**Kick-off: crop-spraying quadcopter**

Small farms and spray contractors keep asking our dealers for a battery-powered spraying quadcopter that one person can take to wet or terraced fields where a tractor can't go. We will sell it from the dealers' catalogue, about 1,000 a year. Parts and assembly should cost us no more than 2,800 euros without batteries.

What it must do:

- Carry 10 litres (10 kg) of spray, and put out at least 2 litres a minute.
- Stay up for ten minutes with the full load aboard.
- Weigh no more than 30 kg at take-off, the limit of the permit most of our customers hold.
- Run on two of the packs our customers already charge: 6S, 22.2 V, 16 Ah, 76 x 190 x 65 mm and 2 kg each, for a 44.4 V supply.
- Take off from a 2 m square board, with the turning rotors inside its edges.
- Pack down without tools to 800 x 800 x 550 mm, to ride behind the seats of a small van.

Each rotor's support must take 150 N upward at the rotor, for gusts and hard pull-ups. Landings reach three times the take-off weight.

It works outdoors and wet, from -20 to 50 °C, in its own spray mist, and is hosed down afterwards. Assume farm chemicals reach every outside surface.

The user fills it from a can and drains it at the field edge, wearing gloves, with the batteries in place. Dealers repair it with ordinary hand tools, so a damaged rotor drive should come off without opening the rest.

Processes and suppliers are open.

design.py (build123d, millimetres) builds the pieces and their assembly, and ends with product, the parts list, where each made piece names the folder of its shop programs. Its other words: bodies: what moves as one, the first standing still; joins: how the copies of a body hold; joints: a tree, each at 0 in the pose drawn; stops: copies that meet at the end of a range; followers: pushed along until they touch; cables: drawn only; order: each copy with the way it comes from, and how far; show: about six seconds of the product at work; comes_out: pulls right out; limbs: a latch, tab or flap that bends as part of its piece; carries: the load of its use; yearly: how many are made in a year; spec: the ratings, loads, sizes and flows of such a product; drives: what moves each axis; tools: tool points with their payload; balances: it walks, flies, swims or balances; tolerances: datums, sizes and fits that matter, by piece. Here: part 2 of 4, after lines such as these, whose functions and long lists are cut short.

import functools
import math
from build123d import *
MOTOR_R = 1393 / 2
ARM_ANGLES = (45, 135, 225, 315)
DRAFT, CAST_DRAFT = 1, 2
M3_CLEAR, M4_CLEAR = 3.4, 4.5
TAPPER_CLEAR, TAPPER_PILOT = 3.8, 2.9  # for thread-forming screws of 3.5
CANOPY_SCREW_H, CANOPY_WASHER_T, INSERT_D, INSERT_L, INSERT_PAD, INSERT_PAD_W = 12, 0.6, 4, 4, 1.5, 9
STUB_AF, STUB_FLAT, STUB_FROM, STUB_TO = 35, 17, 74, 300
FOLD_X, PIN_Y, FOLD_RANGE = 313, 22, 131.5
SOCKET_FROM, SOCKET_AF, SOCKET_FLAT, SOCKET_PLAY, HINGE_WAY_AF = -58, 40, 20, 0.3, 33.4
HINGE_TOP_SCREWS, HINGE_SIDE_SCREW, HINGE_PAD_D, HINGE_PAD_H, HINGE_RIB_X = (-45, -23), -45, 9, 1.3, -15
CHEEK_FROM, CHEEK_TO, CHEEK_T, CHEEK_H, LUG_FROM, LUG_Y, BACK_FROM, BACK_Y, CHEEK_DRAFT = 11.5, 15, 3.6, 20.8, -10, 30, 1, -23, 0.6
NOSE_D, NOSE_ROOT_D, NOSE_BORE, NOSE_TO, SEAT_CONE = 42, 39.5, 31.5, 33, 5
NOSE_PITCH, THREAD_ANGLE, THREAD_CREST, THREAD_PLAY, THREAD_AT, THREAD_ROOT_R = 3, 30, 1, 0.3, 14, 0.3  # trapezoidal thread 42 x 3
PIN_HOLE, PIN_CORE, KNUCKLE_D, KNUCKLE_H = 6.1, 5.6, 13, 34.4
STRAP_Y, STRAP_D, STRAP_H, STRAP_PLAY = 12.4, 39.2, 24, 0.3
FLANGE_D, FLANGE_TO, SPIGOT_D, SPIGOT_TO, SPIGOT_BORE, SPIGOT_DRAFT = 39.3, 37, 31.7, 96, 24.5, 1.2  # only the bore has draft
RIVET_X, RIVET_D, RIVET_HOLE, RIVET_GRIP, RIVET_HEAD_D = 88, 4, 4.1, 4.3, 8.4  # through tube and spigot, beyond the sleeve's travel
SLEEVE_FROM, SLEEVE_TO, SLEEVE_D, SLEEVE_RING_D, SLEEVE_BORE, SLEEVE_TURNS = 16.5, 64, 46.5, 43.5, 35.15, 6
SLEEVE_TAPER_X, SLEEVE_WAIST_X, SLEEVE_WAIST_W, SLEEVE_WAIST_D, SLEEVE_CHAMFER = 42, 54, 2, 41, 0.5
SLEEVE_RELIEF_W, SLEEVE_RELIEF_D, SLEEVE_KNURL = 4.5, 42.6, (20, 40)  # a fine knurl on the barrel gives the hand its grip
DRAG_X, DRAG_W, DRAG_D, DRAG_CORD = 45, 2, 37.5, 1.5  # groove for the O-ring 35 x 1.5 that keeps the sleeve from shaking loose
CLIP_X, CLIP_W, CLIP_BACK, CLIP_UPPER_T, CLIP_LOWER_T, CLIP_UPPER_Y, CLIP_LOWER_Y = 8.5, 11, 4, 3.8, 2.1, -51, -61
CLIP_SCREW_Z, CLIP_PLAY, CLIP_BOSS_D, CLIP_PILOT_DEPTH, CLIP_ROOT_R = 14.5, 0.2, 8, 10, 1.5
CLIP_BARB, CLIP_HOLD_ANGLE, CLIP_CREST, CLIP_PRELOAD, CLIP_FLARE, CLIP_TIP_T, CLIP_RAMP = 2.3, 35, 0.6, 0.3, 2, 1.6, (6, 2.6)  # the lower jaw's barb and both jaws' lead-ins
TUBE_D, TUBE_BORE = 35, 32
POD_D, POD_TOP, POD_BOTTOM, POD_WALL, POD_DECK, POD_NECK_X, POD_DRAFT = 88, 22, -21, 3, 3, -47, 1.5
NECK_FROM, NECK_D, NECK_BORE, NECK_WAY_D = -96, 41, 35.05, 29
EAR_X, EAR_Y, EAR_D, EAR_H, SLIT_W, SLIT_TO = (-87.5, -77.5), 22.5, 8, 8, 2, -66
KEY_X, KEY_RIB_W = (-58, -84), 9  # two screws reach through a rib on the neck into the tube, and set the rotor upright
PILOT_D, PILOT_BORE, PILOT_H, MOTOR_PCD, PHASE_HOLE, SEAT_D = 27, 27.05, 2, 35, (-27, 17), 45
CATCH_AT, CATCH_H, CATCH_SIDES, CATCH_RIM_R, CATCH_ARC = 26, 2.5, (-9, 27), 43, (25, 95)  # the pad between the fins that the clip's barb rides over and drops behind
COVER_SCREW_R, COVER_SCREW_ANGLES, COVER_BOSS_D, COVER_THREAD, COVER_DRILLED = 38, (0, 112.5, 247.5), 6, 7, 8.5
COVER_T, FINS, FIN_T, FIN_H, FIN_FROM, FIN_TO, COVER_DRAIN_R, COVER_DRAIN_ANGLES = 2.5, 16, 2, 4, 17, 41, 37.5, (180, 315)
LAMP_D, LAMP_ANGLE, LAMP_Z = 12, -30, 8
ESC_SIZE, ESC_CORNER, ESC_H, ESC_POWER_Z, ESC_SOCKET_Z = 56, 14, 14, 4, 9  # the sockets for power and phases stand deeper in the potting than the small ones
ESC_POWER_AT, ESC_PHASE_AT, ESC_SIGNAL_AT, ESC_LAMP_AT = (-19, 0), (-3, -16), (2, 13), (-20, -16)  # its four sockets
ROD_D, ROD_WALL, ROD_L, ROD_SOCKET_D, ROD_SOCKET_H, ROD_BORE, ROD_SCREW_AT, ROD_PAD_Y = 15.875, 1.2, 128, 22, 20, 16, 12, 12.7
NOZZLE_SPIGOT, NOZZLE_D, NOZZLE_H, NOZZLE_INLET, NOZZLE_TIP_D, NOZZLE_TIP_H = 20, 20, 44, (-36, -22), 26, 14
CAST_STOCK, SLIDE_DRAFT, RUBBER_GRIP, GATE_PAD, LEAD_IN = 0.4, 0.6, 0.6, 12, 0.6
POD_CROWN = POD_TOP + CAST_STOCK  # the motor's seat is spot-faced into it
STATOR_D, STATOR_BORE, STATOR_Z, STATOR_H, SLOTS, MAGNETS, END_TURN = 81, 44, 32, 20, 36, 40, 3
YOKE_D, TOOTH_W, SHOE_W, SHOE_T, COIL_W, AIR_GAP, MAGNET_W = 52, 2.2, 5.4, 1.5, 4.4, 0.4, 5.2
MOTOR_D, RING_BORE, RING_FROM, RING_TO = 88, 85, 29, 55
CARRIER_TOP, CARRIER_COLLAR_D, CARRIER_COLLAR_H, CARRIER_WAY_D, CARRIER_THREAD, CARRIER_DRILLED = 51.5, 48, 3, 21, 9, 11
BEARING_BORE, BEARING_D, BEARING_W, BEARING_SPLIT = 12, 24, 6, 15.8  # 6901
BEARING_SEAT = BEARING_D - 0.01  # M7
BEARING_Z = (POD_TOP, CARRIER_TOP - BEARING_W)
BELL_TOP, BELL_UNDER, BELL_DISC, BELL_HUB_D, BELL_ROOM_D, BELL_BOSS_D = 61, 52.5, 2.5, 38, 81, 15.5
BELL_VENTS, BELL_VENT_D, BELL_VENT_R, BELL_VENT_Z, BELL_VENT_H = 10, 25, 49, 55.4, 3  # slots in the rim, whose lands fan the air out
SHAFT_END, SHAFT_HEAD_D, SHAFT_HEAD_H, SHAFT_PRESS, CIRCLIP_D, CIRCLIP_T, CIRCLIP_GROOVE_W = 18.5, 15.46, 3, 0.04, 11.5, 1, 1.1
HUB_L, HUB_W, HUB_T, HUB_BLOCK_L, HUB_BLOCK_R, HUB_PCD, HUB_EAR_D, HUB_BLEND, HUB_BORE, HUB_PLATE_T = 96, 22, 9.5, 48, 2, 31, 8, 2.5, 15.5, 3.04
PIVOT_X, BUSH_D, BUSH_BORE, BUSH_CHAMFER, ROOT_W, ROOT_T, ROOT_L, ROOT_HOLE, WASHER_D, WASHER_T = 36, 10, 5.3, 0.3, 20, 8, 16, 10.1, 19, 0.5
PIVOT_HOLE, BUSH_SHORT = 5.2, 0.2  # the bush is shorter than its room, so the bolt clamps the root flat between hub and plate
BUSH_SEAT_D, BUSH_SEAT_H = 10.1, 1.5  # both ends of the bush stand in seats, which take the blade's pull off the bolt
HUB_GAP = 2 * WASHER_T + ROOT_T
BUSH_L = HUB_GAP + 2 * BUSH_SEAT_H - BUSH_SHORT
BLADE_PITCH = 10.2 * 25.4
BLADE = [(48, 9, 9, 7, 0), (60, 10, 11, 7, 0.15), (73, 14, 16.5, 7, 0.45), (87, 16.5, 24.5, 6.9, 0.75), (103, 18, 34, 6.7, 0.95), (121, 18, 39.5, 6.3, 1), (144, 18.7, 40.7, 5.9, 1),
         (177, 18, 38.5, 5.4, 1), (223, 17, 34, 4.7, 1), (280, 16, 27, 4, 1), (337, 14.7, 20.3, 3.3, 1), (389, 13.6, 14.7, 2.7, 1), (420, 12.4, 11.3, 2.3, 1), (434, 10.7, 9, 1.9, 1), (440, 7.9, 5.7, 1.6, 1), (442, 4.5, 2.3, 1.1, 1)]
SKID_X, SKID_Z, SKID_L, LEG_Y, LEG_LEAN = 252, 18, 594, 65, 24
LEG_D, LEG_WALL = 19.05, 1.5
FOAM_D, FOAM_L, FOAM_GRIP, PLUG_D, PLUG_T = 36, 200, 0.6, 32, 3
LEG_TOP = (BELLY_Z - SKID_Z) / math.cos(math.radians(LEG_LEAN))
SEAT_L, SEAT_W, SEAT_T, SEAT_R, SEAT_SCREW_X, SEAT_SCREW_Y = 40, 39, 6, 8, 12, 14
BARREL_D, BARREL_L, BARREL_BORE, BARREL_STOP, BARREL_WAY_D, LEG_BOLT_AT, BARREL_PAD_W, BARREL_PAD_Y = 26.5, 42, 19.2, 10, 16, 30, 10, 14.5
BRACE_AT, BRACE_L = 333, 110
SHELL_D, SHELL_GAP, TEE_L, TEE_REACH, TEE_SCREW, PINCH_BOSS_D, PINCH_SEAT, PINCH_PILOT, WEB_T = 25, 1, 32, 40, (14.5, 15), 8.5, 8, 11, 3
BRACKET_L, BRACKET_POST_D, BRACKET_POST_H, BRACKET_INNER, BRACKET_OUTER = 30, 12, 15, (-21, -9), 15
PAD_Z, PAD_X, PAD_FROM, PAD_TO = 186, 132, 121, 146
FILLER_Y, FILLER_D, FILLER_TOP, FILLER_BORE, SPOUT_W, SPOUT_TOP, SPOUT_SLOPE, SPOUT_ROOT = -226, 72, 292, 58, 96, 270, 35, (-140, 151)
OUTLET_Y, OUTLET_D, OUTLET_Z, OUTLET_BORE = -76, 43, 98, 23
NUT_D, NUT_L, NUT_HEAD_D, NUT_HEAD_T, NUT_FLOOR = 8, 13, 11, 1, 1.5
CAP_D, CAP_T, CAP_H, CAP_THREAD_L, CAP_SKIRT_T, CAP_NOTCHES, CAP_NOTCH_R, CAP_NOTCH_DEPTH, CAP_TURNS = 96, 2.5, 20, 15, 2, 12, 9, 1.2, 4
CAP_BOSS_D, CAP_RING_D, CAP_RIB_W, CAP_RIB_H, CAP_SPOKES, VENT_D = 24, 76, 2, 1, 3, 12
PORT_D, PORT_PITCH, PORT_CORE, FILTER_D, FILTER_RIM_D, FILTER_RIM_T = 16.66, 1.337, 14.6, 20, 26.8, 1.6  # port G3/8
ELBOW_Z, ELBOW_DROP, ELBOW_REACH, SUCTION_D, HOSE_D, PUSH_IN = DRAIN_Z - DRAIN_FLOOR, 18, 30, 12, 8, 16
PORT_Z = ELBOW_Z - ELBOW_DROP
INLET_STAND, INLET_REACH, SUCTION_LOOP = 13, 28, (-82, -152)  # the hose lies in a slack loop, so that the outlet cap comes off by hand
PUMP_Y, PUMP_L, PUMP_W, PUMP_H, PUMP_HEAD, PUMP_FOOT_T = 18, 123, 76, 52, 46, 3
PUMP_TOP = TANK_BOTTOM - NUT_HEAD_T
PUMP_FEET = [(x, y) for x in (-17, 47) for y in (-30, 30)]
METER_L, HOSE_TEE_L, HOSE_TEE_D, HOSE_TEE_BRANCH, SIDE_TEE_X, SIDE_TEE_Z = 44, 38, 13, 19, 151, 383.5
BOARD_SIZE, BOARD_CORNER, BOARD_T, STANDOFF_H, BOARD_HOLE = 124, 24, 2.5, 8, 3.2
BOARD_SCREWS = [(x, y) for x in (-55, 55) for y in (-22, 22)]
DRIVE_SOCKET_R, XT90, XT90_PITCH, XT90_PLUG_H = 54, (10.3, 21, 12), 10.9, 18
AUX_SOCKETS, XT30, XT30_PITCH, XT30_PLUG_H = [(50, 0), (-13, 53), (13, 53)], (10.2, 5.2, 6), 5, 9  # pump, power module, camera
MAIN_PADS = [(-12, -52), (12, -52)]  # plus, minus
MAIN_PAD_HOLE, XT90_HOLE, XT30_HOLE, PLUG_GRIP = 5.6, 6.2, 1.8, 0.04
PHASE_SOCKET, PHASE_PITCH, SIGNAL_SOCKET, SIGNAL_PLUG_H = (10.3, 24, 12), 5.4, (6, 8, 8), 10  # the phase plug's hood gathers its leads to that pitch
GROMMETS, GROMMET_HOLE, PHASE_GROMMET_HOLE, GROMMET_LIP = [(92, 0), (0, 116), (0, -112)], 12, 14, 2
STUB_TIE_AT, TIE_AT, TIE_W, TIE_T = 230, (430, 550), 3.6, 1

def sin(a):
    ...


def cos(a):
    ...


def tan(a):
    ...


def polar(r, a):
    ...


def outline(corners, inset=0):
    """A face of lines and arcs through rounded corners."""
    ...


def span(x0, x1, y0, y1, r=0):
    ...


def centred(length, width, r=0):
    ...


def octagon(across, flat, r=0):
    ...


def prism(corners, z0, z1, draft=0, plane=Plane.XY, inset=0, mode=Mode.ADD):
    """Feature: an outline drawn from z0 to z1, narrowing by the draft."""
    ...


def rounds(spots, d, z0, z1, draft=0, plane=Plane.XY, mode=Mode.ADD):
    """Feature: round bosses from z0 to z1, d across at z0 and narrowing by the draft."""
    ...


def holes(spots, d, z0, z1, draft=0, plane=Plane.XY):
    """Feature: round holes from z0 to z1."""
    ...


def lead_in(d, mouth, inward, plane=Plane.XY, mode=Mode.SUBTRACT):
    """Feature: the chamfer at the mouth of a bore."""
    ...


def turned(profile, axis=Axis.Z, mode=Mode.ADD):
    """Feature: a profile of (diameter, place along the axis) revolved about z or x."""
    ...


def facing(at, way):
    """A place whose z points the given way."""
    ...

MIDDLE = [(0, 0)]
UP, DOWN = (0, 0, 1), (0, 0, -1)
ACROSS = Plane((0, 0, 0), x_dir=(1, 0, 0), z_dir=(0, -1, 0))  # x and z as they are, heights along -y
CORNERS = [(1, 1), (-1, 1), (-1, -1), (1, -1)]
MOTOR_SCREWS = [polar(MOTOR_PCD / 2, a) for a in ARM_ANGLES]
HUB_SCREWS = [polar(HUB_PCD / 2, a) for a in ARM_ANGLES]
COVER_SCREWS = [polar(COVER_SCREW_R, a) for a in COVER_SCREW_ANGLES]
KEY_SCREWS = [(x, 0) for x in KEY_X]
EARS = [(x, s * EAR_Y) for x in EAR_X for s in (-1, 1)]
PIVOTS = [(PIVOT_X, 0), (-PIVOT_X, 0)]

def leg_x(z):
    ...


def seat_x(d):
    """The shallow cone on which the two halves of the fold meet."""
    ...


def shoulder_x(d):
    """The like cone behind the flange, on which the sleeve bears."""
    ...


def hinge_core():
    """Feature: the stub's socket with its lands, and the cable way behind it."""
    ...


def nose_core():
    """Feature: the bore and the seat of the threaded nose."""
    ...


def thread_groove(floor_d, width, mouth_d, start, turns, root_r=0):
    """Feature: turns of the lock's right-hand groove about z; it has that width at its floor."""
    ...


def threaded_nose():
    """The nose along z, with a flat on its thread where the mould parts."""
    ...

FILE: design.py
def make_inner_hinge(moulded=False):
    a, f, inner = SOCKET_AF / 2, SOCKET_FLAT / 2, CHEEK_H - CHEEK_T
    ridge = a + f * tan(DRAFT)
    nose = threaded_nose()
    with BuildPart() as cores:
        hinge_core()
        nose_core()
    with BuildPart() as hinge:
        for start, y in ((LUG_FROM, LUG_Y), (BACK_FROM, BACK_Y)):  # two lugs and the cheek between them
            prism([(start, -CHEEK_H, 0), (CHEEK_TO, -CHEEK_H, 1), (CHEEK_TO, CHEEK_H, 1), (start, CHEEK_H, 0)], 0, -y, CHEEK_DRAFT, ACROSS)
            prism(span(start - 1, CHEEK_FROM, -inner, inner, 1), 0, -y, -CHEEK_DRAFT, ACROSS, mode=Mode.SUBTRACT)
        fillet(hinge.faces().sort_by(Axis.Y)[-1].edges().filter_by(Axis.Z, tolerance=2).filter_by(lambda e: e.center().X < 0), 5)
        prism([(y, z, 1 if y else 0) for y, z in ((a, -f), (a, f), (f, a), (0, ridge), (-f, a), (-a, f), (-a, -f), (-f, -a), (0, -ridge), (f, -a))], SOCKET_FROM, CHEEK_FROM + 1, plane=Plane.YZ)
        add(Plane.YZ * nose)
        for s in (-1, 1):
            rounds([(HINGE_SIDE_SCREW, 0)], HINGE_PAD_D, s * (a - 1), s * (a + HINGE_PAD_H), 10, ACROSS)
            prism(span(HINGE_RIB_X - 2, HINGE_RIB_X + 2, 1 - f, f - 1), s * (a - 0.5), s * (a + HINGE_PAD_H), 20, ACROSS)
        clip_screws = [(CLIP_X, s * CLIP_SCREW_Z) for s in (-1, 1)]
        rounds(clip_screws, CLIP_BOSS_D, -BACK_Y - CLIP_PILOT_DEPTH - 2, -BACK_Y, DRAFT, ACROSS)
        holes(clip_screws, TAPPER_PILOT, -BACK_Y, -BACK_Y - CLIP_PILOT_DEPTH, plane=ACROSS)
        add(cores.part, mode=Mode.SUBTRACT)
        prism(span(LUG_FROM + 2, CHEEK_FROM, -inner, inner, 1), 0, -LUG_Y - 1, -CHEEK_DRAFT, ACROSS, mode=Mode.SUBTRACT)  # room for the knuckle
        prism(span(0, NOSE_TO + 2, -STRAP_H / 2 - STRAP_PLAY, STRAP_H / 2 + STRAP_PLAY), 0, -LUG_Y - 1, -CHEEK_DRAFT, ACROSS, mode=Mode.SUBTRACT)  # slot for the strap
        if not moulded:
            holes([(0, PIN_Y)], PIN_HOLE, -CHEEK_H, CHEEK_H)
            holes([(x, 0) for x in HINGE_TOP_SCREWS], M3_CLEAR, 0, CHEEK_H)
            holes([(HINGE_SIDE_SCREW, 0)], M3_CLEAR, -a - 2, a + 2, plane=ACROSS)
    return hinge.part


def hinge_strap():
    """The strap from the knuckle to the flange; where the sleeve passes over it, its back is round."""
    back, end = STRAP_D / 2 + 0.5, NOSE_TO + 2
    corners = [(7, STRAP_Y, 6), (end, STRAP_Y, 0), (end, back, 0), (9, back, 2), (4, PIN_Y + 1, 0), (-1, PIN_Y - 5, 0)]
    with BuildPart() as strap:
        for s in (-1, 1):
            prism(corners, 0, s * STRAP_H / 2, CAST_DRAFT)
        turned([(STRAP_D, CHEEK_TO - 1), (STRAP_D + 12, 8), (2 * STRAP_D, 8), (2 * STRAP_D, end + 1), (STRAP_D, end + 1)], Axis.X, Mode.SUBTRACT)
    return strap.part


def make_outer_hinge(cast=False):
    mouth, strap = SPIGOT_BORE + 2 * (SPIGOT_TO - NOSE_TO) * tan(SPIGOT_DRAFT), hinge_strap()
    with BuildPart() as hinge:
        turned([(SPIGOT_BORE, seat_x(SPIGOT_BORE)), (FLANGE_D, NOSE_TO), (FLANGE_D, shoulder_x(FLANGE_D)), (SPIGOT_D, FLANGE_TO), (SPIGOT_D, SPIGOT_TO - 0.5),
                (SPIGOT_D - 1, SPIGOT_TO), (mouth + 0.8, SPIGOT_TO), (mouth, SPIGOT_TO - 0.4)], Axis.X)
        add(strap)
        for s in (-1, 1):
            rounds([(0, PIN_Y)], KNUCKLE_D, 0, s * KNUCKLE_H / 2, DRAFT)
        prism(span(-KNUCKLE_D / 2 - 0.1, 0, PIN_Y - GATE_PAD / 4, PIN_Y + GATE_PAD / 4), 0, GATE_PAD / 4, DRAFT)  # land for the gate
        if cast:
            for s in (-1, 1):
                holes([(0, PIN_Y)], PIN_CORE, s * KNUCKLE_H / 2, 0, CAST_DRAFT)
        else:
            holes([(0, PIN_Y)], PIN_HOLE, -KNUCKLE_H, KNUCKLE_H)
            holes([(RIVET_X, 0)], RIVET_HOLE, -SPIGOT_D, SPIGOT_D, plane=ACROSS)
    return hinge.part


def sleeve_outside():
    """A smooth barrel that tapers to a waist, and the end ring behind it."""
    c, ring = SLEEVE_CHAMFER, SLEEVE_WAIST_X + SLEEVE_WAIST_W
    return [(SLEEVE_D - 2 * c, SLEEVE_FROM), (SLEEVE_D, SLEEVE_FROM + c), (SLEEVE_D, SLEEVE_TAPER_X), (SLEEVE_WAIST_D, SLEEVE_WAIST_X), (SLEEVE_WAIST_D, ring),
            (SLEEVE_RING_D - 2 * c, ring), (SLEEVE_RING_D, ring + c), (SLEEVE_RING_D, SLEEVE_TO - 2 * c), (SLEEVE_RING_D - 4 * c, SLEEVE_TO)]


SLEEVE_CREST_D, SLEEVE_FLOOR_D = NOSE_ROOT_D + THREAD_PLAY, NOSE_D + THREAD_PLAY
SLEEVE_FLOOR_W = THREAD_CREST + THREAD_PLAY * (1 - tan(THREAD_ANGLE / 2))
SLEEVE_SHOULDER = shoulder_x(SLEEVE_CREST_D)
SLEEVE_RELIEF_X, SLEEVE_RAMP = SLEEVE_SHOULDER - SLEEVE_RELIEF_W, (SLEEVE_RELIEF_D - SLEEVE_CREST_D) / 2
SLEEVE_THREAD_AT = THREAD_AT + THREAD_PLAY / 2 - 0.01  # drawn tight, on the loaded flank


def make_lock_sleeve():
    with BuildPart() as sleeve:
        turned(sleeve_outside() + [(SLEEVE_BORE + 1, SLEEVE_TO), (SLEEVE_BORE, SLEEVE_TO - 0.5), (SLEEVE_BORE, shoulder_x(SLEEVE_BORE)), (SLEEVE_CREST_D, SLEEVE_SHOULDER), (SLEEVE_CREST_D, SLEEVE_FROM)])
        thread_groove(SLEEVE_FLOOR_D, SLEEVE_FLOOR_W, SLEEVE_CREST_D - 0.4, SLEEVE_THREAD_AT, SLEEVE_TURNS + 1)
        turned([(0, SLEEVE_RELIEF_X - SLEEVE_RELIEF_D / 2), (SLEEVE_RELIEF_D, SLEEVE_RELIEF_X), (SLEEVE_RELIEF_D, SLEEVE_SHOULDER), (0, SLEEVE_SHOULDER)], mode=Mode.SUBTRACT)  # relief, into which the thread runs out at 45 degrees
        holes(MIDDLE, SLEEVE_RELIEF_D + 0.4, SLEEVE_FROM, SLEEVE_FROM + 2, 45)  # lead-in
        holes(MIDDLE, DRAG_D, DRAG_X - DRAG_W / 2, DRAG_X + DRAG_W / 2)
    return sleeve.part


def folded_motor():
    """Where the motor of a folded arm stands, seen from the next arm's hinge."""
    at = Rot(0, 0, -90) * Pos(FOLD_X, PIN_Y) * Rot(0, 0, FOLD_RANGE) * Pos(MOTOR_R - FOLD_X, -PIN_Y)
    return at.position - Vector(FOLD_X, 0)


CATCH_Z = POD_BOTTOM - COVER_T - CATCH_H
CLIP_CREST_Y = folded_motor().Y + CATCH_AT - (CLIP_BARB - CLIP_PRELOAD) / tan(CLIP_HOLD_ANGLE)  # shut, the barb's back still bears on the pad's edge


def clip_outline():
    """A stiff upper jaw, and a sprung lower jaw whose barb has a long lead-in and a back that lets go at a pull of about 40 N."""
    up, low, back, stop = POD_CROWN + CLIP_PLAY, CATCH_Z - CLIP_PLAY, BACK_Y - CLIP_BACK, folded_motor().Y + POD_D / 2
    crest, tip, under = CATCH_Z + CLIP_BARB, CATCH_Z - CLIP_FLARE, low - CLIP_LOWER_T
    upper = [(BACK_Y, up + CLIP_UPPER_T, 3), (CLIP_UPPER_Y, up + CLIP_UPPER_T, 0.4), (CLIP_UPPER_Y, up + CLIP_RAMP[1], 0.4), (CLIP_UPPER_Y + CLIP_RAMP[0], up, 3), (back, up, 1)]
    buffer = [(back, 1.5, 0.6), (stop, 1.2, 0.6), (stop, -1.2, 0.6), (back, -1.5, 0.6)]
    lower = [(back, low, CLIP_ROOT_R), (CLIP_CREST_Y + (crest - low) / tan(CLIP_HOLD_ANGLE), low, 0.5), (CLIP_CREST_Y, crest, 0.5), (CLIP_CREST_Y - CLIP_CREST, crest, 0.5), (CLIP_LOWER_Y, tip, 0.5),
             (CLIP_LOWER_Y, tip - CLIP_TIP_T, 0.5), (CLIP_CREST_Y - 3, under, 3), (BACK_Y, under, 3)]
    return upper + buffer + lower


def make_arm_clip(moulded=False):
    with BuildPart() as clip:
        for s in (-1, 1):
            prism(clip_outline(), 0, s * CLIP_W / 2, SLIDE_DRAFT, Plane.YZ)
        if not moulded:
            holes([(0, s * CLIP_SCREW_Z) for s in (-1, 1)], TAPPER_CLEAR, -BACK_Y - 1, -BACK_Y + CLIP_BACK + 1, plane=ACROSS)
    return clip.part


# ---- Motor mount
def pod_outline():
    """A circle round the rotor's axis, drawn out toward the neck."""
    r, y = POD_D / 2, NECK_D / 2 + 1.5
    tangent = math.degrees(math.atan2(y, POD_NECK_X) - math.acos(r / math.hypot(POD_NECK_X, y)))
    x = -r * tan((tangent - 90) / 2)
    return [(r, -r, r), (r, r, r), (x, r, r), (POD_NECK_X, y, 2), (POD_NECK_X, -y, 2), (x, -r, r)]


def pod_room():
    """Feature: the controller's room, open underneath."""
    prism(pod_outline(), POD_BOTTOM, POD_TOP - POD_DECK, POD_DRAFT, inset=POD_WALL)


def neck_core():
    """Feature: the tube's seat and the cable way as cast."""
    rounds(MIDDLE, NECK_BORE - 2 * CAST_STOCK, NECK_FROM, POD_NECK_X - CAST_STOCK, DRAFT, Plane.YZ)
    lead_in(NECK_BORE, NECK_FROM, 1, Plane.YZ, Mode.ADD)
    rounds(MIDDLE, NECK_WAY_D, POD_NECK_X - CAST_STOCK, POD_NECK_X + 2 * POD_WALL, CAST_DRAFT, Plane.YZ)


def lamp_place():
    return facing((*polar(POD_D / 2, LAMP_ANGLE), LAMP_Z), (*polar(1, LAMP_ANGLE), 0))


def make_motor_mount(cast=False):
    under = POD_TOP - POD_DECK
    with BuildPart() as room:
        pod_room()
    with BuildPart() as core:
        neck_core()
    with BuildPart() as mount:
        for z in (POD_CROWN, POD_BOTTOM):
            prism(pod_outline(), 0, z, POD_DRAFT)
        prism(span(POD_D / 2 - POD_WALL, POD_D / 2 + 0.1, -GATE_PAD / 2, GATE_PAD / 2), 0, POD_WALL, 0.8)  # land for the gate
        turned([(0, NECK_FROM), (NECK_D - 2, NECK_FROM), (NECK_D, NECK_FROM + 1), (NECK_D, POD_NECK_X + 2), (0, POD_NECK_X + 2)], Axis.X)
        prism(span(NECK_FROM + 2, POD_NECK_X + 2, -KEY_RIB_W / 2, KEY_RIB_W / 2, 2), NECK_BORE / 2, POD_CROWN, CAST_DRAFT)
        for z in (EAR_H, -EAR_H):
            rounds(EARS, EAR_D, 0, z, CAST_DRAFT)
            prism(span(EAR_X[0], EAR_X[1], -EAR_Y - 2, EAR_Y + 2), 0, z * 0.9, CAST_DRAFT)
        add(room.part, mode=Mode.SUBTRACT)
        for a in COVER_SCREW_ANGLES:
            r, wall = COVER_BOSS_D / 2, POD_D / 2 - POD_WALL / 2
            prism([(COVER_SCREW_R - r, -r, r - 0.1), (wall, -r, 0), (wall, r, 0), (COVER_SCREW_R - r, r, r - 0.1)], POD_BOTTOM, under, -DRAFT, Plane.XY.rotated((0, 0, a)))
        add(core.part, mode=Mode.SUBTRACT)
        holes([PHASE_HOLE], PHASE_GROMMET_HOLE + 0.2, under, POD_TOP + 1, 3)
        if cast:
            holes(MIDDLE, PILOT_D - 2 * CAST_STOCK, under, POD_TOP + 1, 3)
        else:
            holes(MIDDLE, SEAT_D, POD_TOP, POD_CROWN)
            holes(MIDDLE, PILOT_BORE, under, POD_TOP)
            holes(MOTOR_SCREWS, M4_CLEAR, under, POD_TOP)
            holes(MIDDLE, NECK_BORE, NECK_FROM, POD_NECK_X, plane=Plane.YZ)
            prism(span(NECK_FROM, SLIT_TO, -POD_D, POD_D), -SLIT_W / 2, SLIT_W / 2, mode=Mode.SUBTRACT)
            holes(EARS, M3_CLEAR, 0, EAR_H)
            holes(EARS, 3, 0, -EAR_H)
            holes(KEY_SCREWS, 4, 0, POD_CROWN)
            holes(COVER_SCREWS, 3, POD_BOTTOM, POD_BOTTOM + COVER_THREAD)
            holes(COVER_SCREWS, 2.5, POD_BOTTOM, POD_BOTTOM + COVER_DRILLED)
            holes(MIDDLE, LAMP_D, 0, -2 * POD_WALL, plane=Plane(lamp_place()))
    return mount.part


def catch_pad():
    """A smooth pad with a bevelled rim and a straight inner edge, square to the clip that the folded arm enters."""
    with BuildPart() as pad:
        rounds(MIDDLE, 2 * CATCH_RIM_R, -COVER_T, -COVER_T - CATCH_H, 45)
        prism(span(CATCH_AT, POD_D, *CATCH_SIDES), -COVER_T - CATCH_H, -COVER_T, -3, Plane.XY.rotated((0, 0, 180 - FOLD_RANGE)), mode=Mode.INTERSECT)
    return pad.part


def make_mount_cover(cast=False):
    low, screw, pad = -COVER_T - ROD_SOCKET_H, [(0, -COVER_T - ROD_SCREW_AT)], catch_pad()
    with BuildPart() as cover:
        prism(pod_outline(), 0, -COVER_T, CAST_DRAFT, inset=0.6)
        prism(span(POD_D / 2 - 2, POD_D / 2 - 0.5, -GATE_PAD / 3, GATE_PAD / 3), 0, -COVER_T, 0.8)  # land for the gate
        for k in range(FINS):  # every other fin runs in to brace the socket
            a = (k + 0.5) * 360 / FINS
            if not CATCH_ARC[0] < a < CATCH_ARC[1]:
                prism(span(FIN_FROM if k % 2 else ROD_SOCKET_D / 2 - 2, FIN_TO, -FIN_T / 2, FIN_T / 2, 0.9), -COVER_T, -COVER_T - FIN_H, 4, Plane.XY.rotated((0, 0, a)))
        add(pad)
        rounds(MIDDLE, ROD_SOCKET_D, -COVER_T, low, POD_DRAFT)
        prism(centred(9, 2 * ROD_PAD_Y, 1), -COVER_T, low + 2, DRAFT)
        holes(COVER_SCREWS, M3_CLEAR, 0, -COVER_T, -3)
        holes([polar(COVER_DRAIN_R, a) for a in COVER_DRAIN_ANGLES], M3_CLEAR, 0, -COVER_T, -3)  # drains
        lead_in(ROD_BORE, low, 1)
        if cast:
            holes(MIDDLE, ROD_BORE - 2 * CAST_STOCK, low, -COVER_T - CAST_STOCK, CAST_DRAFT)
        else:
            holes(MIDDLE, ROD_BORE, low, -COVER_T)
            holes(screw, M3_CLEAR, 0, ROD_PAD_Y, plane=ACROSS)
            holes(screw, 3, 0, -ROD_PAD_Y, plane=ACROSS)
    return cover.part


def tube(d, wall, length):
    """Feature: a length of round tube up from z = 0."""
    rounds(MIDDLE, d, 0, length)
    holes(MIDDLE, d - 2 * wall, 0, length)


def make_nozzle_rod():
    with BuildPart() as rod:
        tube(ROD_D, ROD_WALL, ROD_L)
        holes([(0, ROD_SCREW_AT), (0, ROD_L - ROD_SCREW_AT)], M3_CLEAR, -ROD_D, ROD_D, plane=ACROSS)
    return rod.part


# ---- Motor
def carrier_outside():
    foot, collar = POD_TOP - PILOT_H, STATOR_Z - CARRIER_COLLAR_H
    return [(PILOT_D - 0.8, foot), (PILOT_D, foot + 0.4), (PILOT_D, POD_TOP), (STATOR_BORE, POD_TOP), (STATOR_BORE, collar), (CARRIER_COLLAR_D, collar), (CARRIER_COLLAR_D, STATOR_Z),
            (STATOR_BORE - 0.04, STATOR_Z), (STATOR_BORE - 0.04, CARRIER_TOP - 0.5), (STATOR_BORE - 1.04, CARRIER_TOP)]


def make_stator_carrier():
    foot, lower, upper = POD_TOP - PILOT_H, BEARING_Z[0] + BEARING_W, BEARING_Z[1]
    with BuildPart() as carrier:
        turned(carrier_outside() + [(BEARING_SEAT + 0.8, CARRIER_TOP), (BEARING_SEAT, CARRIER_TOP - 0.4), (BEARING_SEAT, upper), (CARRIER_WAY_D, upper), (CARRIER_WAY_D, lower),
                                    (BEARING_SEAT, lower), (BEARING_SEAT, foot + 0.4), (BEARING_SEAT + 0.8, foot)])
        holes(MOTOR_SCREWS, 4, POD_TOP, POD_TOP + CARRIER_THREAD)
        holes(MOTOR_SCREWS, 3.3, POD_TOP, POD_TOP + CARRIER_DRILLED)
    return carrier.part


def bell_vents():
    return [polar(BELL_VENT_R, k * 360 / BELL_VENTS) for k in range(BELL_VENTS)]


def bell_outside():
    spigot = RING_BORE - 0.04
    return [(BELL_BOSS_D, CARRIER_TOP), (BELL_BOSS_D, BELL_UNDER), (spigot - 0.8, BELL_UNDER), (spigot, BELL_UNDER + 0.4), (spigot, RING_TO), (MOTOR_D, RING_TO),
            (MOTOR_D, BELL_TOP - 2), (MOTOR_D - 4, BELL_TOP)]


def make_rotor_bell():
    with BuildPart() as bell:
        turned([(BEARING_BORE, CARRIER_TOP), *bell_outside(), (BEARING_BORE + 0.8, BELL_TOP), (BEARING_BORE, BELL_TOP - 0.4)])
        with BuildSketch(Plane.XY.offset(BELL_UNDER)):
            Circle(BELL_ROOM_D / 2)
            Circle(BELL_HUB_D / 2, mode=Mode.SUBTRACT)
        extrude(amount=BELL_TOP - BELL_DISC - BELL_UNDER, mode=Mode.SUBTRACT)  # room for the windings
        holes(HUB_SCREWS, 3, BELL_UNDER, BELL_TOP)
        holes(bell_vents(), BELL_VENT_D, BELL_VENT_Z, BELL_VENT_Z + BELL_VENT_H)
    return bell.part


def shaft_outside():
    d, top = BEARING_BORE, BELL_TOP + SHAFT_HEAD_H
    return [(d - 1, SHAFT_END), (d, SHAFT_END + 0.5), (d, CARRIER_TOP), (d + SHAFT_PRESS, CARRIER_TOP + 0.5), (d + SHAFT_PRESS, BELL_TOP), (SHAFT_HEAD_D, BELL_TOP),
            (SHAFT_HEAD_D, top - 0.5), (SHAFT_HEAD_D - 1, top)]


def make_motor_shaft():
    with BuildPart() as shaft:
        turned([(0, SHAFT_END), *shaft_outside(), (0, BELL_TOP + SHAFT_HEAD_H)])
        z0, z1 = BEARING_Z[0] - CIRCLIP_GROOVE_W, BEARING_Z[0]
        turned([(CIRCLIP_D, z0), (BEARING_D, z0), (BEARING_D, z1), (CIRCLIP_D, z1)], mode=Mode.SUBTRACT)  # groove for DIN 471 12 x 1
    return shaft.part


# ---- Propeller hub
def hub_outline(length, corner, blend=HUB_BLEND):
    """A bar with an ear round each of the four screws."""
    with BuildSketch() as bar:
        add(outline(centred(length, HUB_W, corner)))
        with Locations(HUB_SCREWS):
            Circle(HUB_EAR_D / 2)
        fillet(bar.vertices().filter_by(lambda v: abs(abs(v.Y) - HUB_W / 2) < 0.01 and abs(v.X) < HUB_PCD / 2), blend)
    return bar.sketch.face()


def make_propeller_hub():
    with BuildPart() as hub:
        extrude(hub_outline(HUB_L, HUB_W / 2), amount=HUB_T, dir=UP)
        extrude(hub_outline(HUB_BLOCK_L, HUB_BLOCK_R), amount=HUB_T + HUB_GAP, dir=UP)
        holes(MIDDLE, HUB_BORE, 0, HUB_T + HUB_GAP)
        holes(HUB_SCREWS, M3_CLEAR, 0, HUB_T + HUB_GAP)
        holes(PIVOTS, 5, 0, HUB_T)
        holes(PIVOTS, BUSH_SEAT_D, HUB_T - BUSH_SEAT_H, HUB_T)
    return hub.part


def make_hub_plate():
    with BuildPart() as plate:
        extrude(hub_outline(HUB_L, HUB_W / 2), amount=HUB_PLATE_T, dir=UP)
        holes(HUB_SCREWS, M3_CLEAR, 0, HUB_PLATE_T)
        holes(PIVOTS, PIVOT_HOLE, 0, HUB_PLATE_T)
        holes(PIVOTS, BUSH_SEAT_D, 0, BUSH_SEAT_H)
    return plate.part

def make_blade_bush():
    with BuildPart() as bush:
        rounds(MIDDLE, BUSH_D, 0, BUSH_L)
        chamfer(bush.edges().filter_by(GeomType.CIRCLE), BUSH_CHAMFER)
        holes(MIDDLE, BUSH_BORE, 0, BUSH_L)
    return bush.part


# ---- Landing gear
SEAT = Plane((0, 0, 0), x_dir=(cos(LEG_LEAN), 0, -sin(LEG_LEAN)), z_dir=(sin(LEG_LEAN), 0, cos(LEG_LEAN)))  # the lower plate, seen from a leg socket
SEAT_SCREWS = [(i * SEAT_SCREW_X, j * SEAT_SCREW_Y) for i, j in CORNERS]


def make_leg_socket(cast=False):
    with BuildPart() as socket:
        prism(centred(SEAT_L * cos(LEG_LEAN), SEAT_W + 1, SEAT_R), SEAT_L / 4, -SEAT_L / 2, CAST_DRAFT)
        split(bisect_by=SEAT.offset(-SEAT_T))
        rounds(MIDDLE, BARREL_D - 2 * BARREL_L * tan(DRAFT), -BARREL_L, SEAT_L / 4, -DRAFT)
        prism(centred(BARREL_PAD_W, 2 * BARREL_PAD_Y, 1), -SEAT_T / 2, -LEG_BOLT_AT - BARREL_PAD_W / 2, DRAFT)
        split(bisect_by=SEAT, keep=Keep.BOTTOM)
        holes(MIDDLE, BARREL_WAY_D, -BARREL_STOP - 1, SEAT_L / 4, CAST_DRAFT)
        lead_in(BARREL_BORE, -BARREL_L, 1)
        if cast:
            holes(MIDDLE, BARREL_BORE - 2 * CAST_STOCK, -BARREL_L, -BARREL_STOP - CAST_STOCK, POD_DRAFT)
        else:
            holes(MIDDLE, BARREL_BORE, -BARREL_L, -BARREL_STOP)
            holes([(0, -LEG_BOLT_AT)], M4_CLEAR, -BARREL_D, BARREL_D, plane=ACROSS)
            holes(SEAT_SCREWS, 4, 0, -SEAT_T - 3.5, plane=SEAT)
    return socket.part


LEG_L = LEG_TOP - BARREL_STOP - LEG_D / 2
LEG_HOLE = LEG_L - LEG_BOLT_AT + BARREL_STOP


def make_leg():
    with BuildPart() as leg:
        tube(LEG_D, LEG_WALL, LEG_L)
        holes([(0, LEG_HOLE)], M4_CLEAR, -LEG_D, LEG_D, plane=ACROSS)
    return leg.part


def make_skid():
    with BuildPart() as skid:
        tube(LEG_D, LEG_WALL, SKID_L)
    return skid.part


def make_side_brace():
    with BuildPart() as brace:
        tube(LEG_D, LEG_WALL, BRACE_L)
    return brace.part


def make_skid_sleeve():
    with BuildPart() as sleeve:
        tube(FOAM_D, (FOAM_D - LEG_D + FOAM_GRIP) / 2, FOAM_L)
    return sleeve.part


def shell(plane, d, z0, z1):
    """Feature: a round body along the plane's z, whose ends are crowned for draft."""
    crown = d / 2 * tan(CAST_DRAFT)
    revolve(plane * Face(Wire.make_polygon([(0, 0, z0), (d / 2, 0, z0 + crown), (d / 2, 0, z1 - crown), (0, 0, z1)])), axis=Axis(plane.origin, plane.z_dir))


def tee_seats():
    """Feature: the two tubes in a tee."""
    rounds(MIDDLE, LEG_D, -2 * TEE_L, 2 * TEE_L, plane=Plane.YZ)
    rounds(MIDDLE, LEG_D, 0, -2 * TEE_REACH, plane=ACROSS)


def make_tee_half():
    (x, y), gap = TEE_SCREW, SHELL_GAP / 2
    with BuildPart() as seats:
        tee_seats()
    with BuildPart() as tee:
        shell(Plane.YZ, SHELL_D, -TEE_L / 2, TEE_L / 2)
        shell(ACROSS, SHELL_D - 0.4, -TEE_REACH, 0)
        prism([(-x, 0, 0), (x, 0, 0), (x + 2, y, 0), (0, TEE_REACH - 2, 0), (-x - 2, y, 0)], gap, gap + WEB_T, CAST_DRAFT)
        rounds([(x, y)], PINCH_BOSS_D, gap, PINCH_SEAT, DRAFT)
        rounds([(-x, y)], PINCH_BOSS_D, gap, PINCH_PILOT, DRAFT)
        split(bisect_by=Plane.XY.offset(gap))
        add(seats.part, mode=Mode.SUBTRACT)
        holes([(x, y)], TAPPER_CLEAR + 0.1, 0, SHELL_D, SLIDE_DRAFT)
        holes([(-x, y)], TAPPER_PILOT + 0.1, 0, SHELL_D, SLIDE_DRAFT)
    return tee.part


BRACKET_Z = PAD_Z - NUT_HEAD_T
BRACKET_POST_X = PAD_X - leg_x(BRACKET_Z)
BRACKET_SCREWS = [BRACKET_INNER, polar(BRACKET_OUTER, LEG_LEAN)]
BRACKET_LEG = Plane((0, 0, 0), x_dir=(cos(LEG_LEAN), sin(LEG_LEAN), 0), z_dir=(-sin(LEG_LEAN), cos(LEG_LEAN), 0))


def bracket_seats():
    """Feature: the leg and the tank screw in a bracket."""
    rounds(MIDDLE, LEG_D, -BRACKET_L, BRACKET_L, plane=BRACKET_LEG)
    rounds([(BRACKET_POST_X, 0)], M4_CLEAR, -1, BRACKET_POST_H + 1, plane=ACROSS)


def bracket_half(side, boss, hole):
    """One half of a tank bracket, lying flat: x outward, y up, the half on that side of z."""
    gap, (ox, oy), post = side * SHELL_GAP / 2, BRACKET_SCREWS[1], Plane((BRACKET_POST_X, 0, 0), x_dir=(1, 0, 0), z_dir=(0, -1, 0))
    with BuildPart() as seats:
        bracket_seats()
    with BuildPart() as half:
        shell(BRACKET_LEG, SHELL_D, -BRACKET_L * 0.6, BRACKET_L * 0.4)
        rounds(MIDDLE, BRACKET_POST_D, 0, BRACKET_POST_H, plane=post)
        prism(centred(2, 4), gap, gap + side * 2.2, 0.8, Plane((BRACKET_POST_X - BRACKET_POST_D / 2 + 0.9, -BRACKET_POST_H / 2, 0)))  # land for the gate
        prism([(BRACKET_POST_X, 1 - BRACKET_POST_H, 0), (0, -BRACKET_L * 0.6, 0), (ox + 1, oy - 5, 2), (ox - 3, oy + 4, 2), (-10, -1, 0), (BRACKET_POST_X, -1, 0)], gap, gap + side * WEB_T, CAST_DRAFT)
        prism(span(BRACKET_POST_X, -5, -3.4, -1.2), gap, side * (BRACKET_POST_D / 2 - 0.5), CAST_DRAFT)  # rib
        rounds(BRACKET_SCREWS, PINCH_BOSS_D, gap, side * boss, DRAFT)
        split(bisect_by=Plane.XY.offset(gap), keep=Keep.TOP if side > 0 else Keep.BOTTOM)
        add(seats.part, mode=Mode.SUBTRACT)
        holes(BRACKET_SCREWS, hole + 0.1, 0, side * SHELL_D, SLIDE_DRAFT)
    return half.part


def make_bracket_cap():
    return bracket_half(1, PINCH_SEAT, TAPPER_CLEAR)


def make_bracket_base():
    return bracket_half(-1, PINCH_PILOT, TAPPER_PILOT)


def board_outline():
    return octagon(BOARD_SIZE, BOARD_SIZE - 2 * BOARD_CORNER)


def make_distribution_board():
    with BuildPart() as board:
        prism(board_outline(), 0, BOARD_T)
        holes(BOARD_SCREWS, BOARD_HOLE, 0, BOARD_T)
        holes(MAIN_PADS, MAIN_PAD_HOLE, 0, BOARD_T)
        for a in ARM_ANGLES:
            holes([(DRIVE_SOCKET_R, s * XT90_PITCH / 2) for s in (-1, 1)], XT90_HOLE, 0, BOARD_T, plane=Plane.XY.rotated((0, 0, a)))
        holes([(x + s * XT30_PITCH / 2, y) for x, y in AUX_SOCKETS for s in (-1, 1)], XT30_HOLE, 0, BOARD_T)
    return board.part


# ---- Bought pieces, to their catalogue sizes
def cap_screw(d, length):
    """ISO 4762."""
    with BuildPart() as screw:
        turned([(0, -length), (0.78 * d, -length), (d, 0.12 * d - length), (d, 0), (1.5 * d + 1, 0), (1.5 * d + 1, 0.9 * d), (1.35 * d + 0.9, d), (0, d)])
        with BuildSketch(Plane.XY.offset(d)):
            RegularPolygon((d / 2 + 1) / 2, 6, major_radius=False)
        extrude(amount=-0.55 * d, mode=Mode.SUBTRACT)
    return screw.part


def button_screw(d, length):
    """ISO 7380."""
    head, high = {3: 5.7, 4: 7.6, 5: 9.5, 6: 10.5}[d], 0.55 * d
    with BuildPart() as screw:
        with BuildSketch(Plane.XZ):
            with BuildLine():
                Polyline((0.4 * d, high), (0, high), (0, -length), (0.39 * d, -length), (d / 2, 0.12 * d - length), (d / 2, 0), (head / 2, 0), (head / 2, 0.15 * high))
                RadiusArc((head / 2, 0.15 * high), (0.4 * d, high), -head / 2)
            make_face()
        revolve(axis=Axis.Z)
        with BuildSketch(Plane.XY.offset(high)):
            RegularPolygon(0.31 * d, 6, major_radius=False)
        extrude(amount=-0.35 * d, mode=Mode.SUBTRACT)
    return screw.part


def countersunk_screw(d, length):
    """ISO 10642."""
    head = 2.24 * d
    with BuildPart() as screw:
        turned([(0, -length), (0.8 * d, -length), (d, 0.1 * d - length), (d, (d - head) / 2), (head, 0), (0, 0)])
        with BuildSketch():
            RegularPolygon(d / 3, 6, major_radius=False)
        extrude(amount=-0.4 * d, mode=Mode.SUBTRACT)
    return screw.part


def tapping_screw(d, length):
    head, high = 1.89 * d, 0.83 * d
    with BuildPart() as screw:
        turned([(0, -length), (0.2 * d, -length), (d, 0.8 * d - length), (d, 0), (head, 0), (head, 0.58 * high), (0.68 * head, high), (0, high)])
        for size in ((d, 0.22 * d), (0.22 * d, d)):
            prism(centred(*size), high, 0.45 * high, mode=Mode.SUBTRACT)
    return screw.part


def hexagon(across, z0, z1):
    """Feature: a hexagon about z."""
    prism([(*polar(across / 2 / cos(30), a), 0) for a in range(0, 360, 60)], z0, z1)


def lock_nut(d):
    """ISO 10511."""
    across, body, high = {4: (7, 3.2, 5), 6: (10, 5.2, 7)}[d]
    with BuildPart() as nut:
        hexagon(across, 0, body)
        rounds(MIDDLE, 0.94 * across, body, high, 14)
        holes(MIDDLE, d, 0, high)
    return nut.part


def ring(outside, bore, high):
    with BuildPart() as piece:
        tube(outside, (outside - bore) / 2, high)
    return piece.part


def block(length, width, z0, z1, corner=2, mode=Mode.ADD):
    """Feature: a box with round upright corners, about z."""
    prism(centred(length, width, corner), z0, z1, mode=mode)


def make_tube_rivet():
    """A blind rivet as set, with the mandrel's stump in it."""
    d, back = RIVET_D, -RIVET_GRIP
    with BuildPart() as rivet:
        turned([(0, back - 1.2 * d), (0.9 * d, back - 1.2 * d), (1.45 * d, back - 0.4 * d), (1.3 * d, back - 0.3), (d, back), (d, 0), (RIVET_HEAD_D, 0), (RIVET_HEAD_D, 0.6), (1.3 * d, 1.4), (0.6 * d, 1.7), (0.6 * d, 0.5), (0, 0.5)])
    return rivet.part


def make_arm_tube():
    start, end = FOLD_X + FLANGE_TO, MOTOR_R + POD_NECK_X
    with BuildPart() as arm:
        rounds(MIDDLE, TUBE_D, 0, end - start, plane=Plane.YZ)
        holes(MIDDLE, TUBE_BORE, 0, end - start, plane=Plane.YZ)
        holes([(RIVET_X - FLANGE_TO, 0)], RIVET_HOLE, -TUBE_D, TUBE_D, plane=ACROSS)
        holes([(MOTOR_R + x - start, 0) for x in KEY_X], RIVET_HOLE, 0, TUBE_D)
    return arm.part


def make_standoff():
    with BuildPart() as standoff:
        hexagon(5.5, 0, STANDOFF_H)
        holes(MIDDLE, 3, 0, STANDOFF_H)
    return standoff.part


def make_insert():
    with BuildPart() as insert:
        turned([(3, 0), (INSERT_D, 0), (INSERT_D, -INSERT_L), (3, -INSERT_L)])
    return insert.part


def make_circlip():
    with BuildPart() as clip:
        with BuildSketch():
            with Locations((0, 0.36)):
                Circle(CIRCLIP_D / 2 + 1.44)
            with Locations((-3.3, -6.3), (3.3, -6.3)):
                Circle(2)
                Circle(0.85, mode=Mode.SUBTRACT)
            Circle(CIRCLIP_D / 2, mode=Mode.SUBTRACT)
            Rectangle(3.3, CIRCLIP_D, align=(Align.CENTER, Align.MAX), mode=Mode.SUBTRACT)
        extrude(amount=CIRCLIP_T)
    return clip.part


def make_stator_core():
    with BuildPart() as core:
        with BuildSketch(Plane.XY.offset(STATOR_Z)):
            with PolarLocations(YOKE_D / 2 - 1, SLOTS):
                Rectangle((STATOR_D - YOKE_D) / 2, TOOTH_W, align=(Align.MIN, Align.CENTER))
            with PolarLocations(STATOR_D / 2 - SHOE_T / 2 - 0.1, SLOTS):
                Rectangle(SHOE_T, SHOE_W)
            Circle(YOKE_D / 2)
            Circle(STATOR_BORE / 2, mode=Mode.SUBTRACT)
        extrude(amount=STATOR_H)
    return core.part


def make_stator_winding():
    inner, outer, low = YOKE_D / 2 + 0.3, STATOR_D / 2 - SHOE_T - 0.3, STATOR_Z - END_TURN
    with BuildPart() as coil:
        prism(span(-COIL_W / 2, COIL_W / 2, low + 0.5, STATOR_Z + STATOR_H + END_TURN), inner, outer, plane=Plane.YZ)
        prism(span(-TOOTH_W / 2, TOOTH_W / 2, STATOR_Z, STATOR_Z + STATOR_H), inner, outer, plane=Plane.YZ, mode=Mode.SUBTRACT)
    with BuildPart() as winding:
        with PolarLocations(0, SLOTS):
            add(coil.part)
        turned([(2 * inner + 1, low), (2 * inner + 9, low), (2 * inner + 9, low + 1.5), (2 * inner + 1, low + 1.5)])  # the phases' ring
    return winding.part


def make_magnet_ring():
    with BuildPart() as rotor:
        turned([(RING_BORE, RING_FROM), (MOTOR_D, RING_FROM), (MOTOR_D, RING_TO), (RING_BORE, RING_TO)])
        with BuildSketch(Plane.XY.offset(STATOR_Z)):
            with PolarLocations(STATOR_D / 2 + AIR_GAP, MAGNETS):
                Rectangle(2, MAGNET_W, align=(Align.MIN, Align.CENTER))
        extrude(amount=STATOR_H)
    return rotor.part


def make_speed_controller():
    """A potted board with sockets for power, phases, signal and lamp in its top."""
    with BuildPart() as esc:
        block(ESC_SIZE, ESC_SIZE, 0, ESC_H, ESC_CORNER)
        for (x, y), z, (length, width, high) in ((ESC_POWER_AT, ESC_POWER_Z, XT90), (ESC_PHASE_AT, ESC_POWER_Z, PHASE_SOCKET),
                                                 (ESC_SIGNAL_AT, ESC_SOCKET_Z, SIGNAL_SOCKET), (ESC_LAMP_AT, ESC_SOCKET_Z, SIGNAL_SOCKET)):
            seat = Plane((x, y, z))
            prism(centred(length, width, 1), 0, high, plane=seat)
            prism(centred(length - 2, width - 2, 1), 2, high, plane=seat, mode=Mode.SUBTRACT)
    return esc.part


def make_arm_lamp():
    with BuildPart() as lamp:
        turned([(0, -9), (LAMP_D - 0.1, -9), (LAMP_D - 0.1, -0.6), (LAMP_D - 4, 0.3), (0, 0.5)])
    return lamp.part


def blade_section(radius, lead, trail, thick, share, hand):
    """An aerofoil across the blade, twisted to the pitch; it blends into an oval toward the root."""
    twist = share * math.atan(BLADE_PITCH / (2 * math.pi * radius))
    chord, sides = (lead + trail) / math.cos(twist), []
    for side in (1, -1):
        points = []
        for k in range(9):
            u = (1 - cos(22.5 * k)) / 2
            foil = 5 * (0.2969 * math.sqrt(u) - 0.126 * u - 0.3516 * u**2 + 0.2843 * u**3 - 0.1036 * u**4)
            v = side * thick * (share * foil + (1 - share) * math.sqrt(u * (1 - u))) + share * 0.16 * chord * u * (1 - u)
            w = lead / math.cos(twist) - u * chord
            points.append((radius - PIVOT_X, hand * (w * math.cos(twist) - v * math.sin(twist)), w * math.sin(twist) + v * math.cos(twist)))
        sides.append(points)
    sides[1][-1] = sides[0][-1]
    return Face(Wire([Edge.make_spline(points) for points in sides]))


def blade(hand):
    """A folding blade on its pivot; hand 1 turns anticlockwise, seen from above."""
    with BuildPart() as piece:
        loft([blade_section(*row, hand) for row in BLADE])
        prism([(-ROOT_W / 2, -ROOT_W / 2, ROOT_W / 2), (ROOT_L, -ROOT_W / 2, 1), (ROOT_L, ROOT_W / 2, 1), (-ROOT_W / 2, ROOT_W / 2, ROOT_W / 2)], -ROOT_T / 2, ROOT_T / 2)
        holes(MIDDLE, ROOT_HOLE, -ROOT_T, ROOT_T)
    return piece.part


def make_nozzle_body():
    x, z = NOZZLE_INLET
    with BuildPart() as body:
        turned([(0, -NOZZLE_H - 8), (16, -NOZZLE_H - 8), (16, -NOZZLE_H), (NOZZLE_D, -NOZZLE_H), (NOZZLE_D, 0), (ROD_D - 2 * ROD_WALL - 0.3, 0), (ROD_D - 2 * ROD_WALL - 0.3, NOZZLE_SPIGOT), (0, NOZZLE_SPIGOT)])
        rounds([(0, z)], 14, x, 16, plane=Plane.YZ)  # push-in inlet
        rounds([(0, z)], 25, 14, 30, plane=Plane.YZ)  # anti-drip valve
        holes([(0, z)], HOSE_D, x, x + PUSH_IN, plane=Plane.YZ)
        holes([(0, z)], 5, x, 2, plane=Plane.YZ)
        holes(MIDDLE, 6, z + 3, -NOZZLE_H - 8)
        holes([(0, ROD_SCREW_AT)], 2.3, -ROD_D, ROD_D, plane=ACROSS)
    return body.part


def make_nozzle_tip():
    with BuildPart() as tip:
        turned([(1.5, -NOZZLE_TIP_H - 4), (8, -NOZZLE_TIP_H - 4), (11, -NOZZLE_TIP_H), (NOZZLE_TIP_D - 6, -NOZZLE_TIP_H), (NOZZLE_TIP_D - 4, 0), (16, 0), (16, -8), (6, -8)])
        for s in (-1, 1):
            prism(span(*sorted((s * 9, s * (NOZZLE_TIP_D / 2 + 2))), -1.5, 1.5), -1, -NOZZLE_TIP_H + 2)  # wings
    return tip.part


def make_hose_tie():
    with BuildPart() as tie:
        for grow, mode in ((TIE_T, Mode.ADD), (0, Mode.SUBTRACT)):
            big, small, drop = TUBE_D / 2 + grow, HOSE_D / 2 + grow, (TUBE_D + HOSE_D) / 2
            lean = math.degrees(math.asin((big - small) / drop))
            with BuildSketch(Plane.YZ):
                Circle(big)
                with Locations((0, -drop)):
                    Circle(small)
                Polygon(*[(s * r * cos(lean), z - r * sin(lean)) for s, r, z in ((-1, big, 0), (-1, small, -drop), (1, small, -drop), (1, big, 0))], align=None)
            extrude(amount=TIE_W / 2, both=True, mode=mode)
    return tie.part


def make_stub_hose_tie():
    half, flat, drop = STUB_AF / 2, STUB_FLAT / 2, (STUB_AF + HOSE_D - STUB_FLAT) / 2
    slope = math.degrees(math.atan2(drop, half) + math.asin(HOSE_D / 2 / math.hypot(drop, half)))
    loop = [*octagon(STUB_AF, STUB_FLAT, 1)[:6], (0, -flat - half * tan(slope), HOSE_D / 2)]
    with BuildPart() as tie:
        prism(loop, -TIE_W / 2, TIE_W / 2, plane=Plane.YZ, inset=-TIE_T)
        prism(loop, -TIE_W / 2, TIE_W / 2, plane=Plane.YZ, mode=Mode.SUBTRACT)
    return tie.part


def o_ring(bore, cord):
    with BuildPart() as seal:
        Torus((bore + cord) / 2, cord / 2)
    return seal.part


def make_skid_plug():
    with BuildPart() as plug:
        bore = LEG_D - 2 * LEG_WALL
        turned([(bore - 3, -12), (bore - 1, -12), (bore + RUBBER_GRIP, -10), (bore + RUBBER_GRIP, 0), (PLUG_D + 2, 0), (PLUG_D + 2, 1), (PLUG_D - 2, PLUG_T), (0, PLUG_T), (0, 0), (bore - 3, 0)])
    return plug.part


def make_tank_nut():
    # The knurl and the barbs that anchor it in the wall are left off
    with BuildPart() as nut:
        turned([(0, NUT_HEAD_T - NUT_L), (NUT_D, NUT_HEAD_T - NUT_L), (NUT_D, 0), (NUT_HEAD_D, 0), (NUT_HEAD_D, NUT_HEAD_T), (0, NUT_HEAD_T)])
        holes(MIDDLE, 4, NUT_HEAD_T, NUT_HEAD_T + NUT_FLOOR - NUT_L)
    return nut.part


def basket(d, deep, windows):
    """Feature: a strainer's cage below z = 0; the mesh in its windows isn't drawn."""
    rounds(MIDDLE, d, 0, -deep, 3)
    holes(MIDDLE, d - 2.4, 0, 1.2 - deep, 3)
    for k in range(windows):
        prism(span(0, d, -d * 0.17, d * 0.17), -8, 4 - deep, plane=Plane.XY.rotated((0, 0, k * 360 / windows)), mode=Mode.SUBTRACT)


def make_strainer():
    with BuildPart() as strainer:
        basket(FILLER_BORE - 2, 45, 6)
        turned([(FILLER_BORE - 4.4, 0), (FILLER_BORE + 4, 0), (FILLER_BORE + 4, 1), (FILLER_BORE - 4.4, 1)])
    return strainer.part


def make_outlet_filter():
    with BuildPart() as piece:
        basket(FILTER_D, 36, 4)
        turned([(FILTER_D - 2.4, 0), (FILTER_RIM_D, 0), (FILTER_RIM_D, FILTER_RIM_T), (FILTER_D - 2.4, FILTER_RIM_T)])  # caught between neck and cap
    return piece.part


def make_vent_plug():
    with BuildPart() as vent:
        turned([(2, -CAP_T - 3), (VENT_D - 1, -CAP_T - 3), (VENT_D + 0.8, -CAP_T), (VENT_D, -CAP_T), (VENT_D, 0), (VENT_D + 5, 0), (VENT_D + 4, 2), (2, 2)])
    return vent.part


def make_outlet_elbow():
    """Push-in elbow G3/8 for 12 mm hose, which swivels on its stud; the hose comes from +x."""
    axis = [(0, -ELBOW_DROP)]
    with BuildPart() as elbow:
        rounds(MIDDLE, PORT_D, 0, 8)
        hexagon(20, 0, -6)
        rounds(MIDDLE, 17, -6, -ELBOW_DROP)
        rounds(axis, 21, -10.5, ELBOW_REACH - 3, plane=Plane.YZ)
        rounds(axis, 18, ELBOW_REACH - 3, ELBOW_REACH, plane=Plane.YZ)
        holes(axis, SUCTION_D, ELBOW_REACH, ELBOW_REACH - PUSH_IN, plane=Plane.YZ)
        holes(axis, 9, ELBOW_REACH, -4.5, plane=Plane.YZ)
        holes(MIDDLE, 8.4, 8, -ELBOW_DROP)
    return elbow.part


def make_inlet_elbow():
    """Plug-in elbow for 12 mm hose; its stem points to +y, and the hose comes from -x."""
    with BuildPart() as elbow:
        rounds(MIDDLE, SUCTION_D, 0, -INLET_STAND - PUSH_IN, plane=ACROSS)
        rounds(MIDDLE, 19, 9.5, 3 - INLET_REACH, plane=Plane.YZ)
        rounds(MIDDLE, 17, 3 - INLET_REACH, -INLET_REACH, plane=Plane.YZ)
        holes(MIDDLE, SUCTION_D, -INLET_REACH, PUSH_IN - INLET_REACH, plane=Plane.YZ)
        holes(MIDDLE, 9, -INLET_REACH, 5, plane=Plane.YZ)
        holes(MIDDLE, 8.4, 0, -INLET_STAND - PUSH_IN, plane=ACROSS)
    return elbow.part


INLET_Y = PUMP_Y - PUMP_W / 2 - INLET_STAND
PUMP_AXIS_Z = PUMP_TOP - PUMP_H + PUMP_HEAD / 2 + 1
PUMP_END = PUMP_L - PUMP_HEAD / 2
METER_Y = PUMP_Y + PUMP_W / 2
MAIN_TEE_Y = METER_Y + METER_L + HOSE_TEE_BRANCH + 2.5


def make_pump_housing():
    h, axis, port = PUMP_HEAD / 2, [(0, PUMP_AXIS_Z)], [(0, PORT_Z)]
    with BuildPart() as pump:
        prism(span(-h, h + 1, PUMP_TOP - PUMP_H, PUMP_TOP - PUMP_FOOT_T - 1, 6), -h, h, plane=Plane((0, 0, 0), x_dir=(0, 1, 0), z_dir=(1, 0, 0)))  # valve head
        rounds(axis, PUMP_HEAD - 2, h, PUMP_END, plane=Plane.YZ)  # crank case and motor
        prism(span(-h, 53, -PUMP_W / 2 + 2, PUMP_W / 2 - 2, 5), PUMP_TOP - PUMP_FOOT_T, PUMP_TOP)
        prism(span(-h + 3, 50, -8, 8), PUMP_TOP - 10, PUMP_TOP - 1)
        rounds(port, 18, -PUMP_W / 2, PUMP_W / 2, plane=ACROSS)
        for s in (-1, 1):
            holes(port, SUCTION_D, s * PUMP_W / 2, s * (PUMP_W / 2 - PUSH_IN), plane=ACROSS)
        holes(port, 9, -PUMP_W / 2, PUMP_W / 2, plane=ACROSS)
        holes(axis, 30, -12, h - 6, plane=Plane.YZ)  # diaphragm chamber
        holes(axis, 8.06, h - 3, PUMP_END, plane=Plane.YZ)
        holes(axis, 26, h + 3, h + 17, plane=Plane.YZ)
        holes(axis, 31, h + 27, PUMP_END - 7, plane=Plane.YZ)
        holes(PUMP_FEET, M4_CLEAR, PUMP_TOP - PUMP_FOOT_T, PUMP_TOP)
    return pump.part


def make_pump_rotor():
    h = PUMP_HEAD / 2
    with BuildPart() as rotor:
        rounds(MIDDLE, 8, h - 2.8, PUMP_END - 1, plane=Plane.YZ)
        rounds([(0, 1.5)], 18, h + 5, h + 15, plane=Plane.YZ)  # eccentric
        rounds(MIDDLE, 30, h + 27.2, PUMP_END - 7.2, plane=Plane.YZ)  # magnets
    return rotor.part


def make_flow_meter():
    with BuildPart() as meter:
        turned([(8, -PUSH_IN), (SUCTION_D, -PUSH_IN), (SUCTION_D, 0), (16, 0), (16, 8), (28, 10), (28, METER_L - 10), (13, METER_L - 8), (13, METER_L), (HOSE_D, METER_L),
                (HOSE_D, METER_L + PUSH_IN - 2), (6, METER_L + PUSH_IN - 2)])
    return meter.part


def make_hose_tee():
    """Push-in tee for 8 mm hose: the run along x, the branch along -z."""
    half = HOSE_TEE_L / 2
    with BuildPart() as tee:
        rounds(MIDDLE, HOSE_TEE_D, -half, half, plane=Plane.YZ)
        rounds(MIDDLE, HOSE_TEE_D - 0.4, 0, -HOSE_TEE_BRANCH)
        for s in (-1, 1):
            holes(MIDDLE, HOSE_D, s * half, s * 6, plane=Plane.YZ)
        holes(MIDDLE, HOSE_D, -HOSE_TEE_BRANCH, -7.5)
        holes(MIDDLE, 6, -half, half, plane=Plane.YZ)
        holes(MIDDLE, 5.6, -HOSE_TEE_BRANCH, 0)
    return tee.part


def hose(corners, d, bore, radius):
    with BuildPart() as piece:
        with BuildLine() as way:
            FilletPolyline(*corners, radius=radius)
        with BuildSketch(Plane(way.line @ 0, z_dir=way.line % 0)):
            Circle(d / 2)
            Circle(bore / 2, mode=Mode.SUBTRACT)
        sweep()
    return piece.part


def make_suction_hose():
    """From the outlet's elbow round to the pump's."""
    x, y = SUCTION_LOOP
    corners = [(0, OUTLET_Y - ELBOW_REACH + PUSH_IN), (0, y), (x, y), (x, INLET_Y), (PUSH_IN - INLET_REACH, INLET_Y)]
    return hose([(*corner, PORT_Z) for corner in corners], SUCTION_D, 9, 3.2 * SUCTION_D)
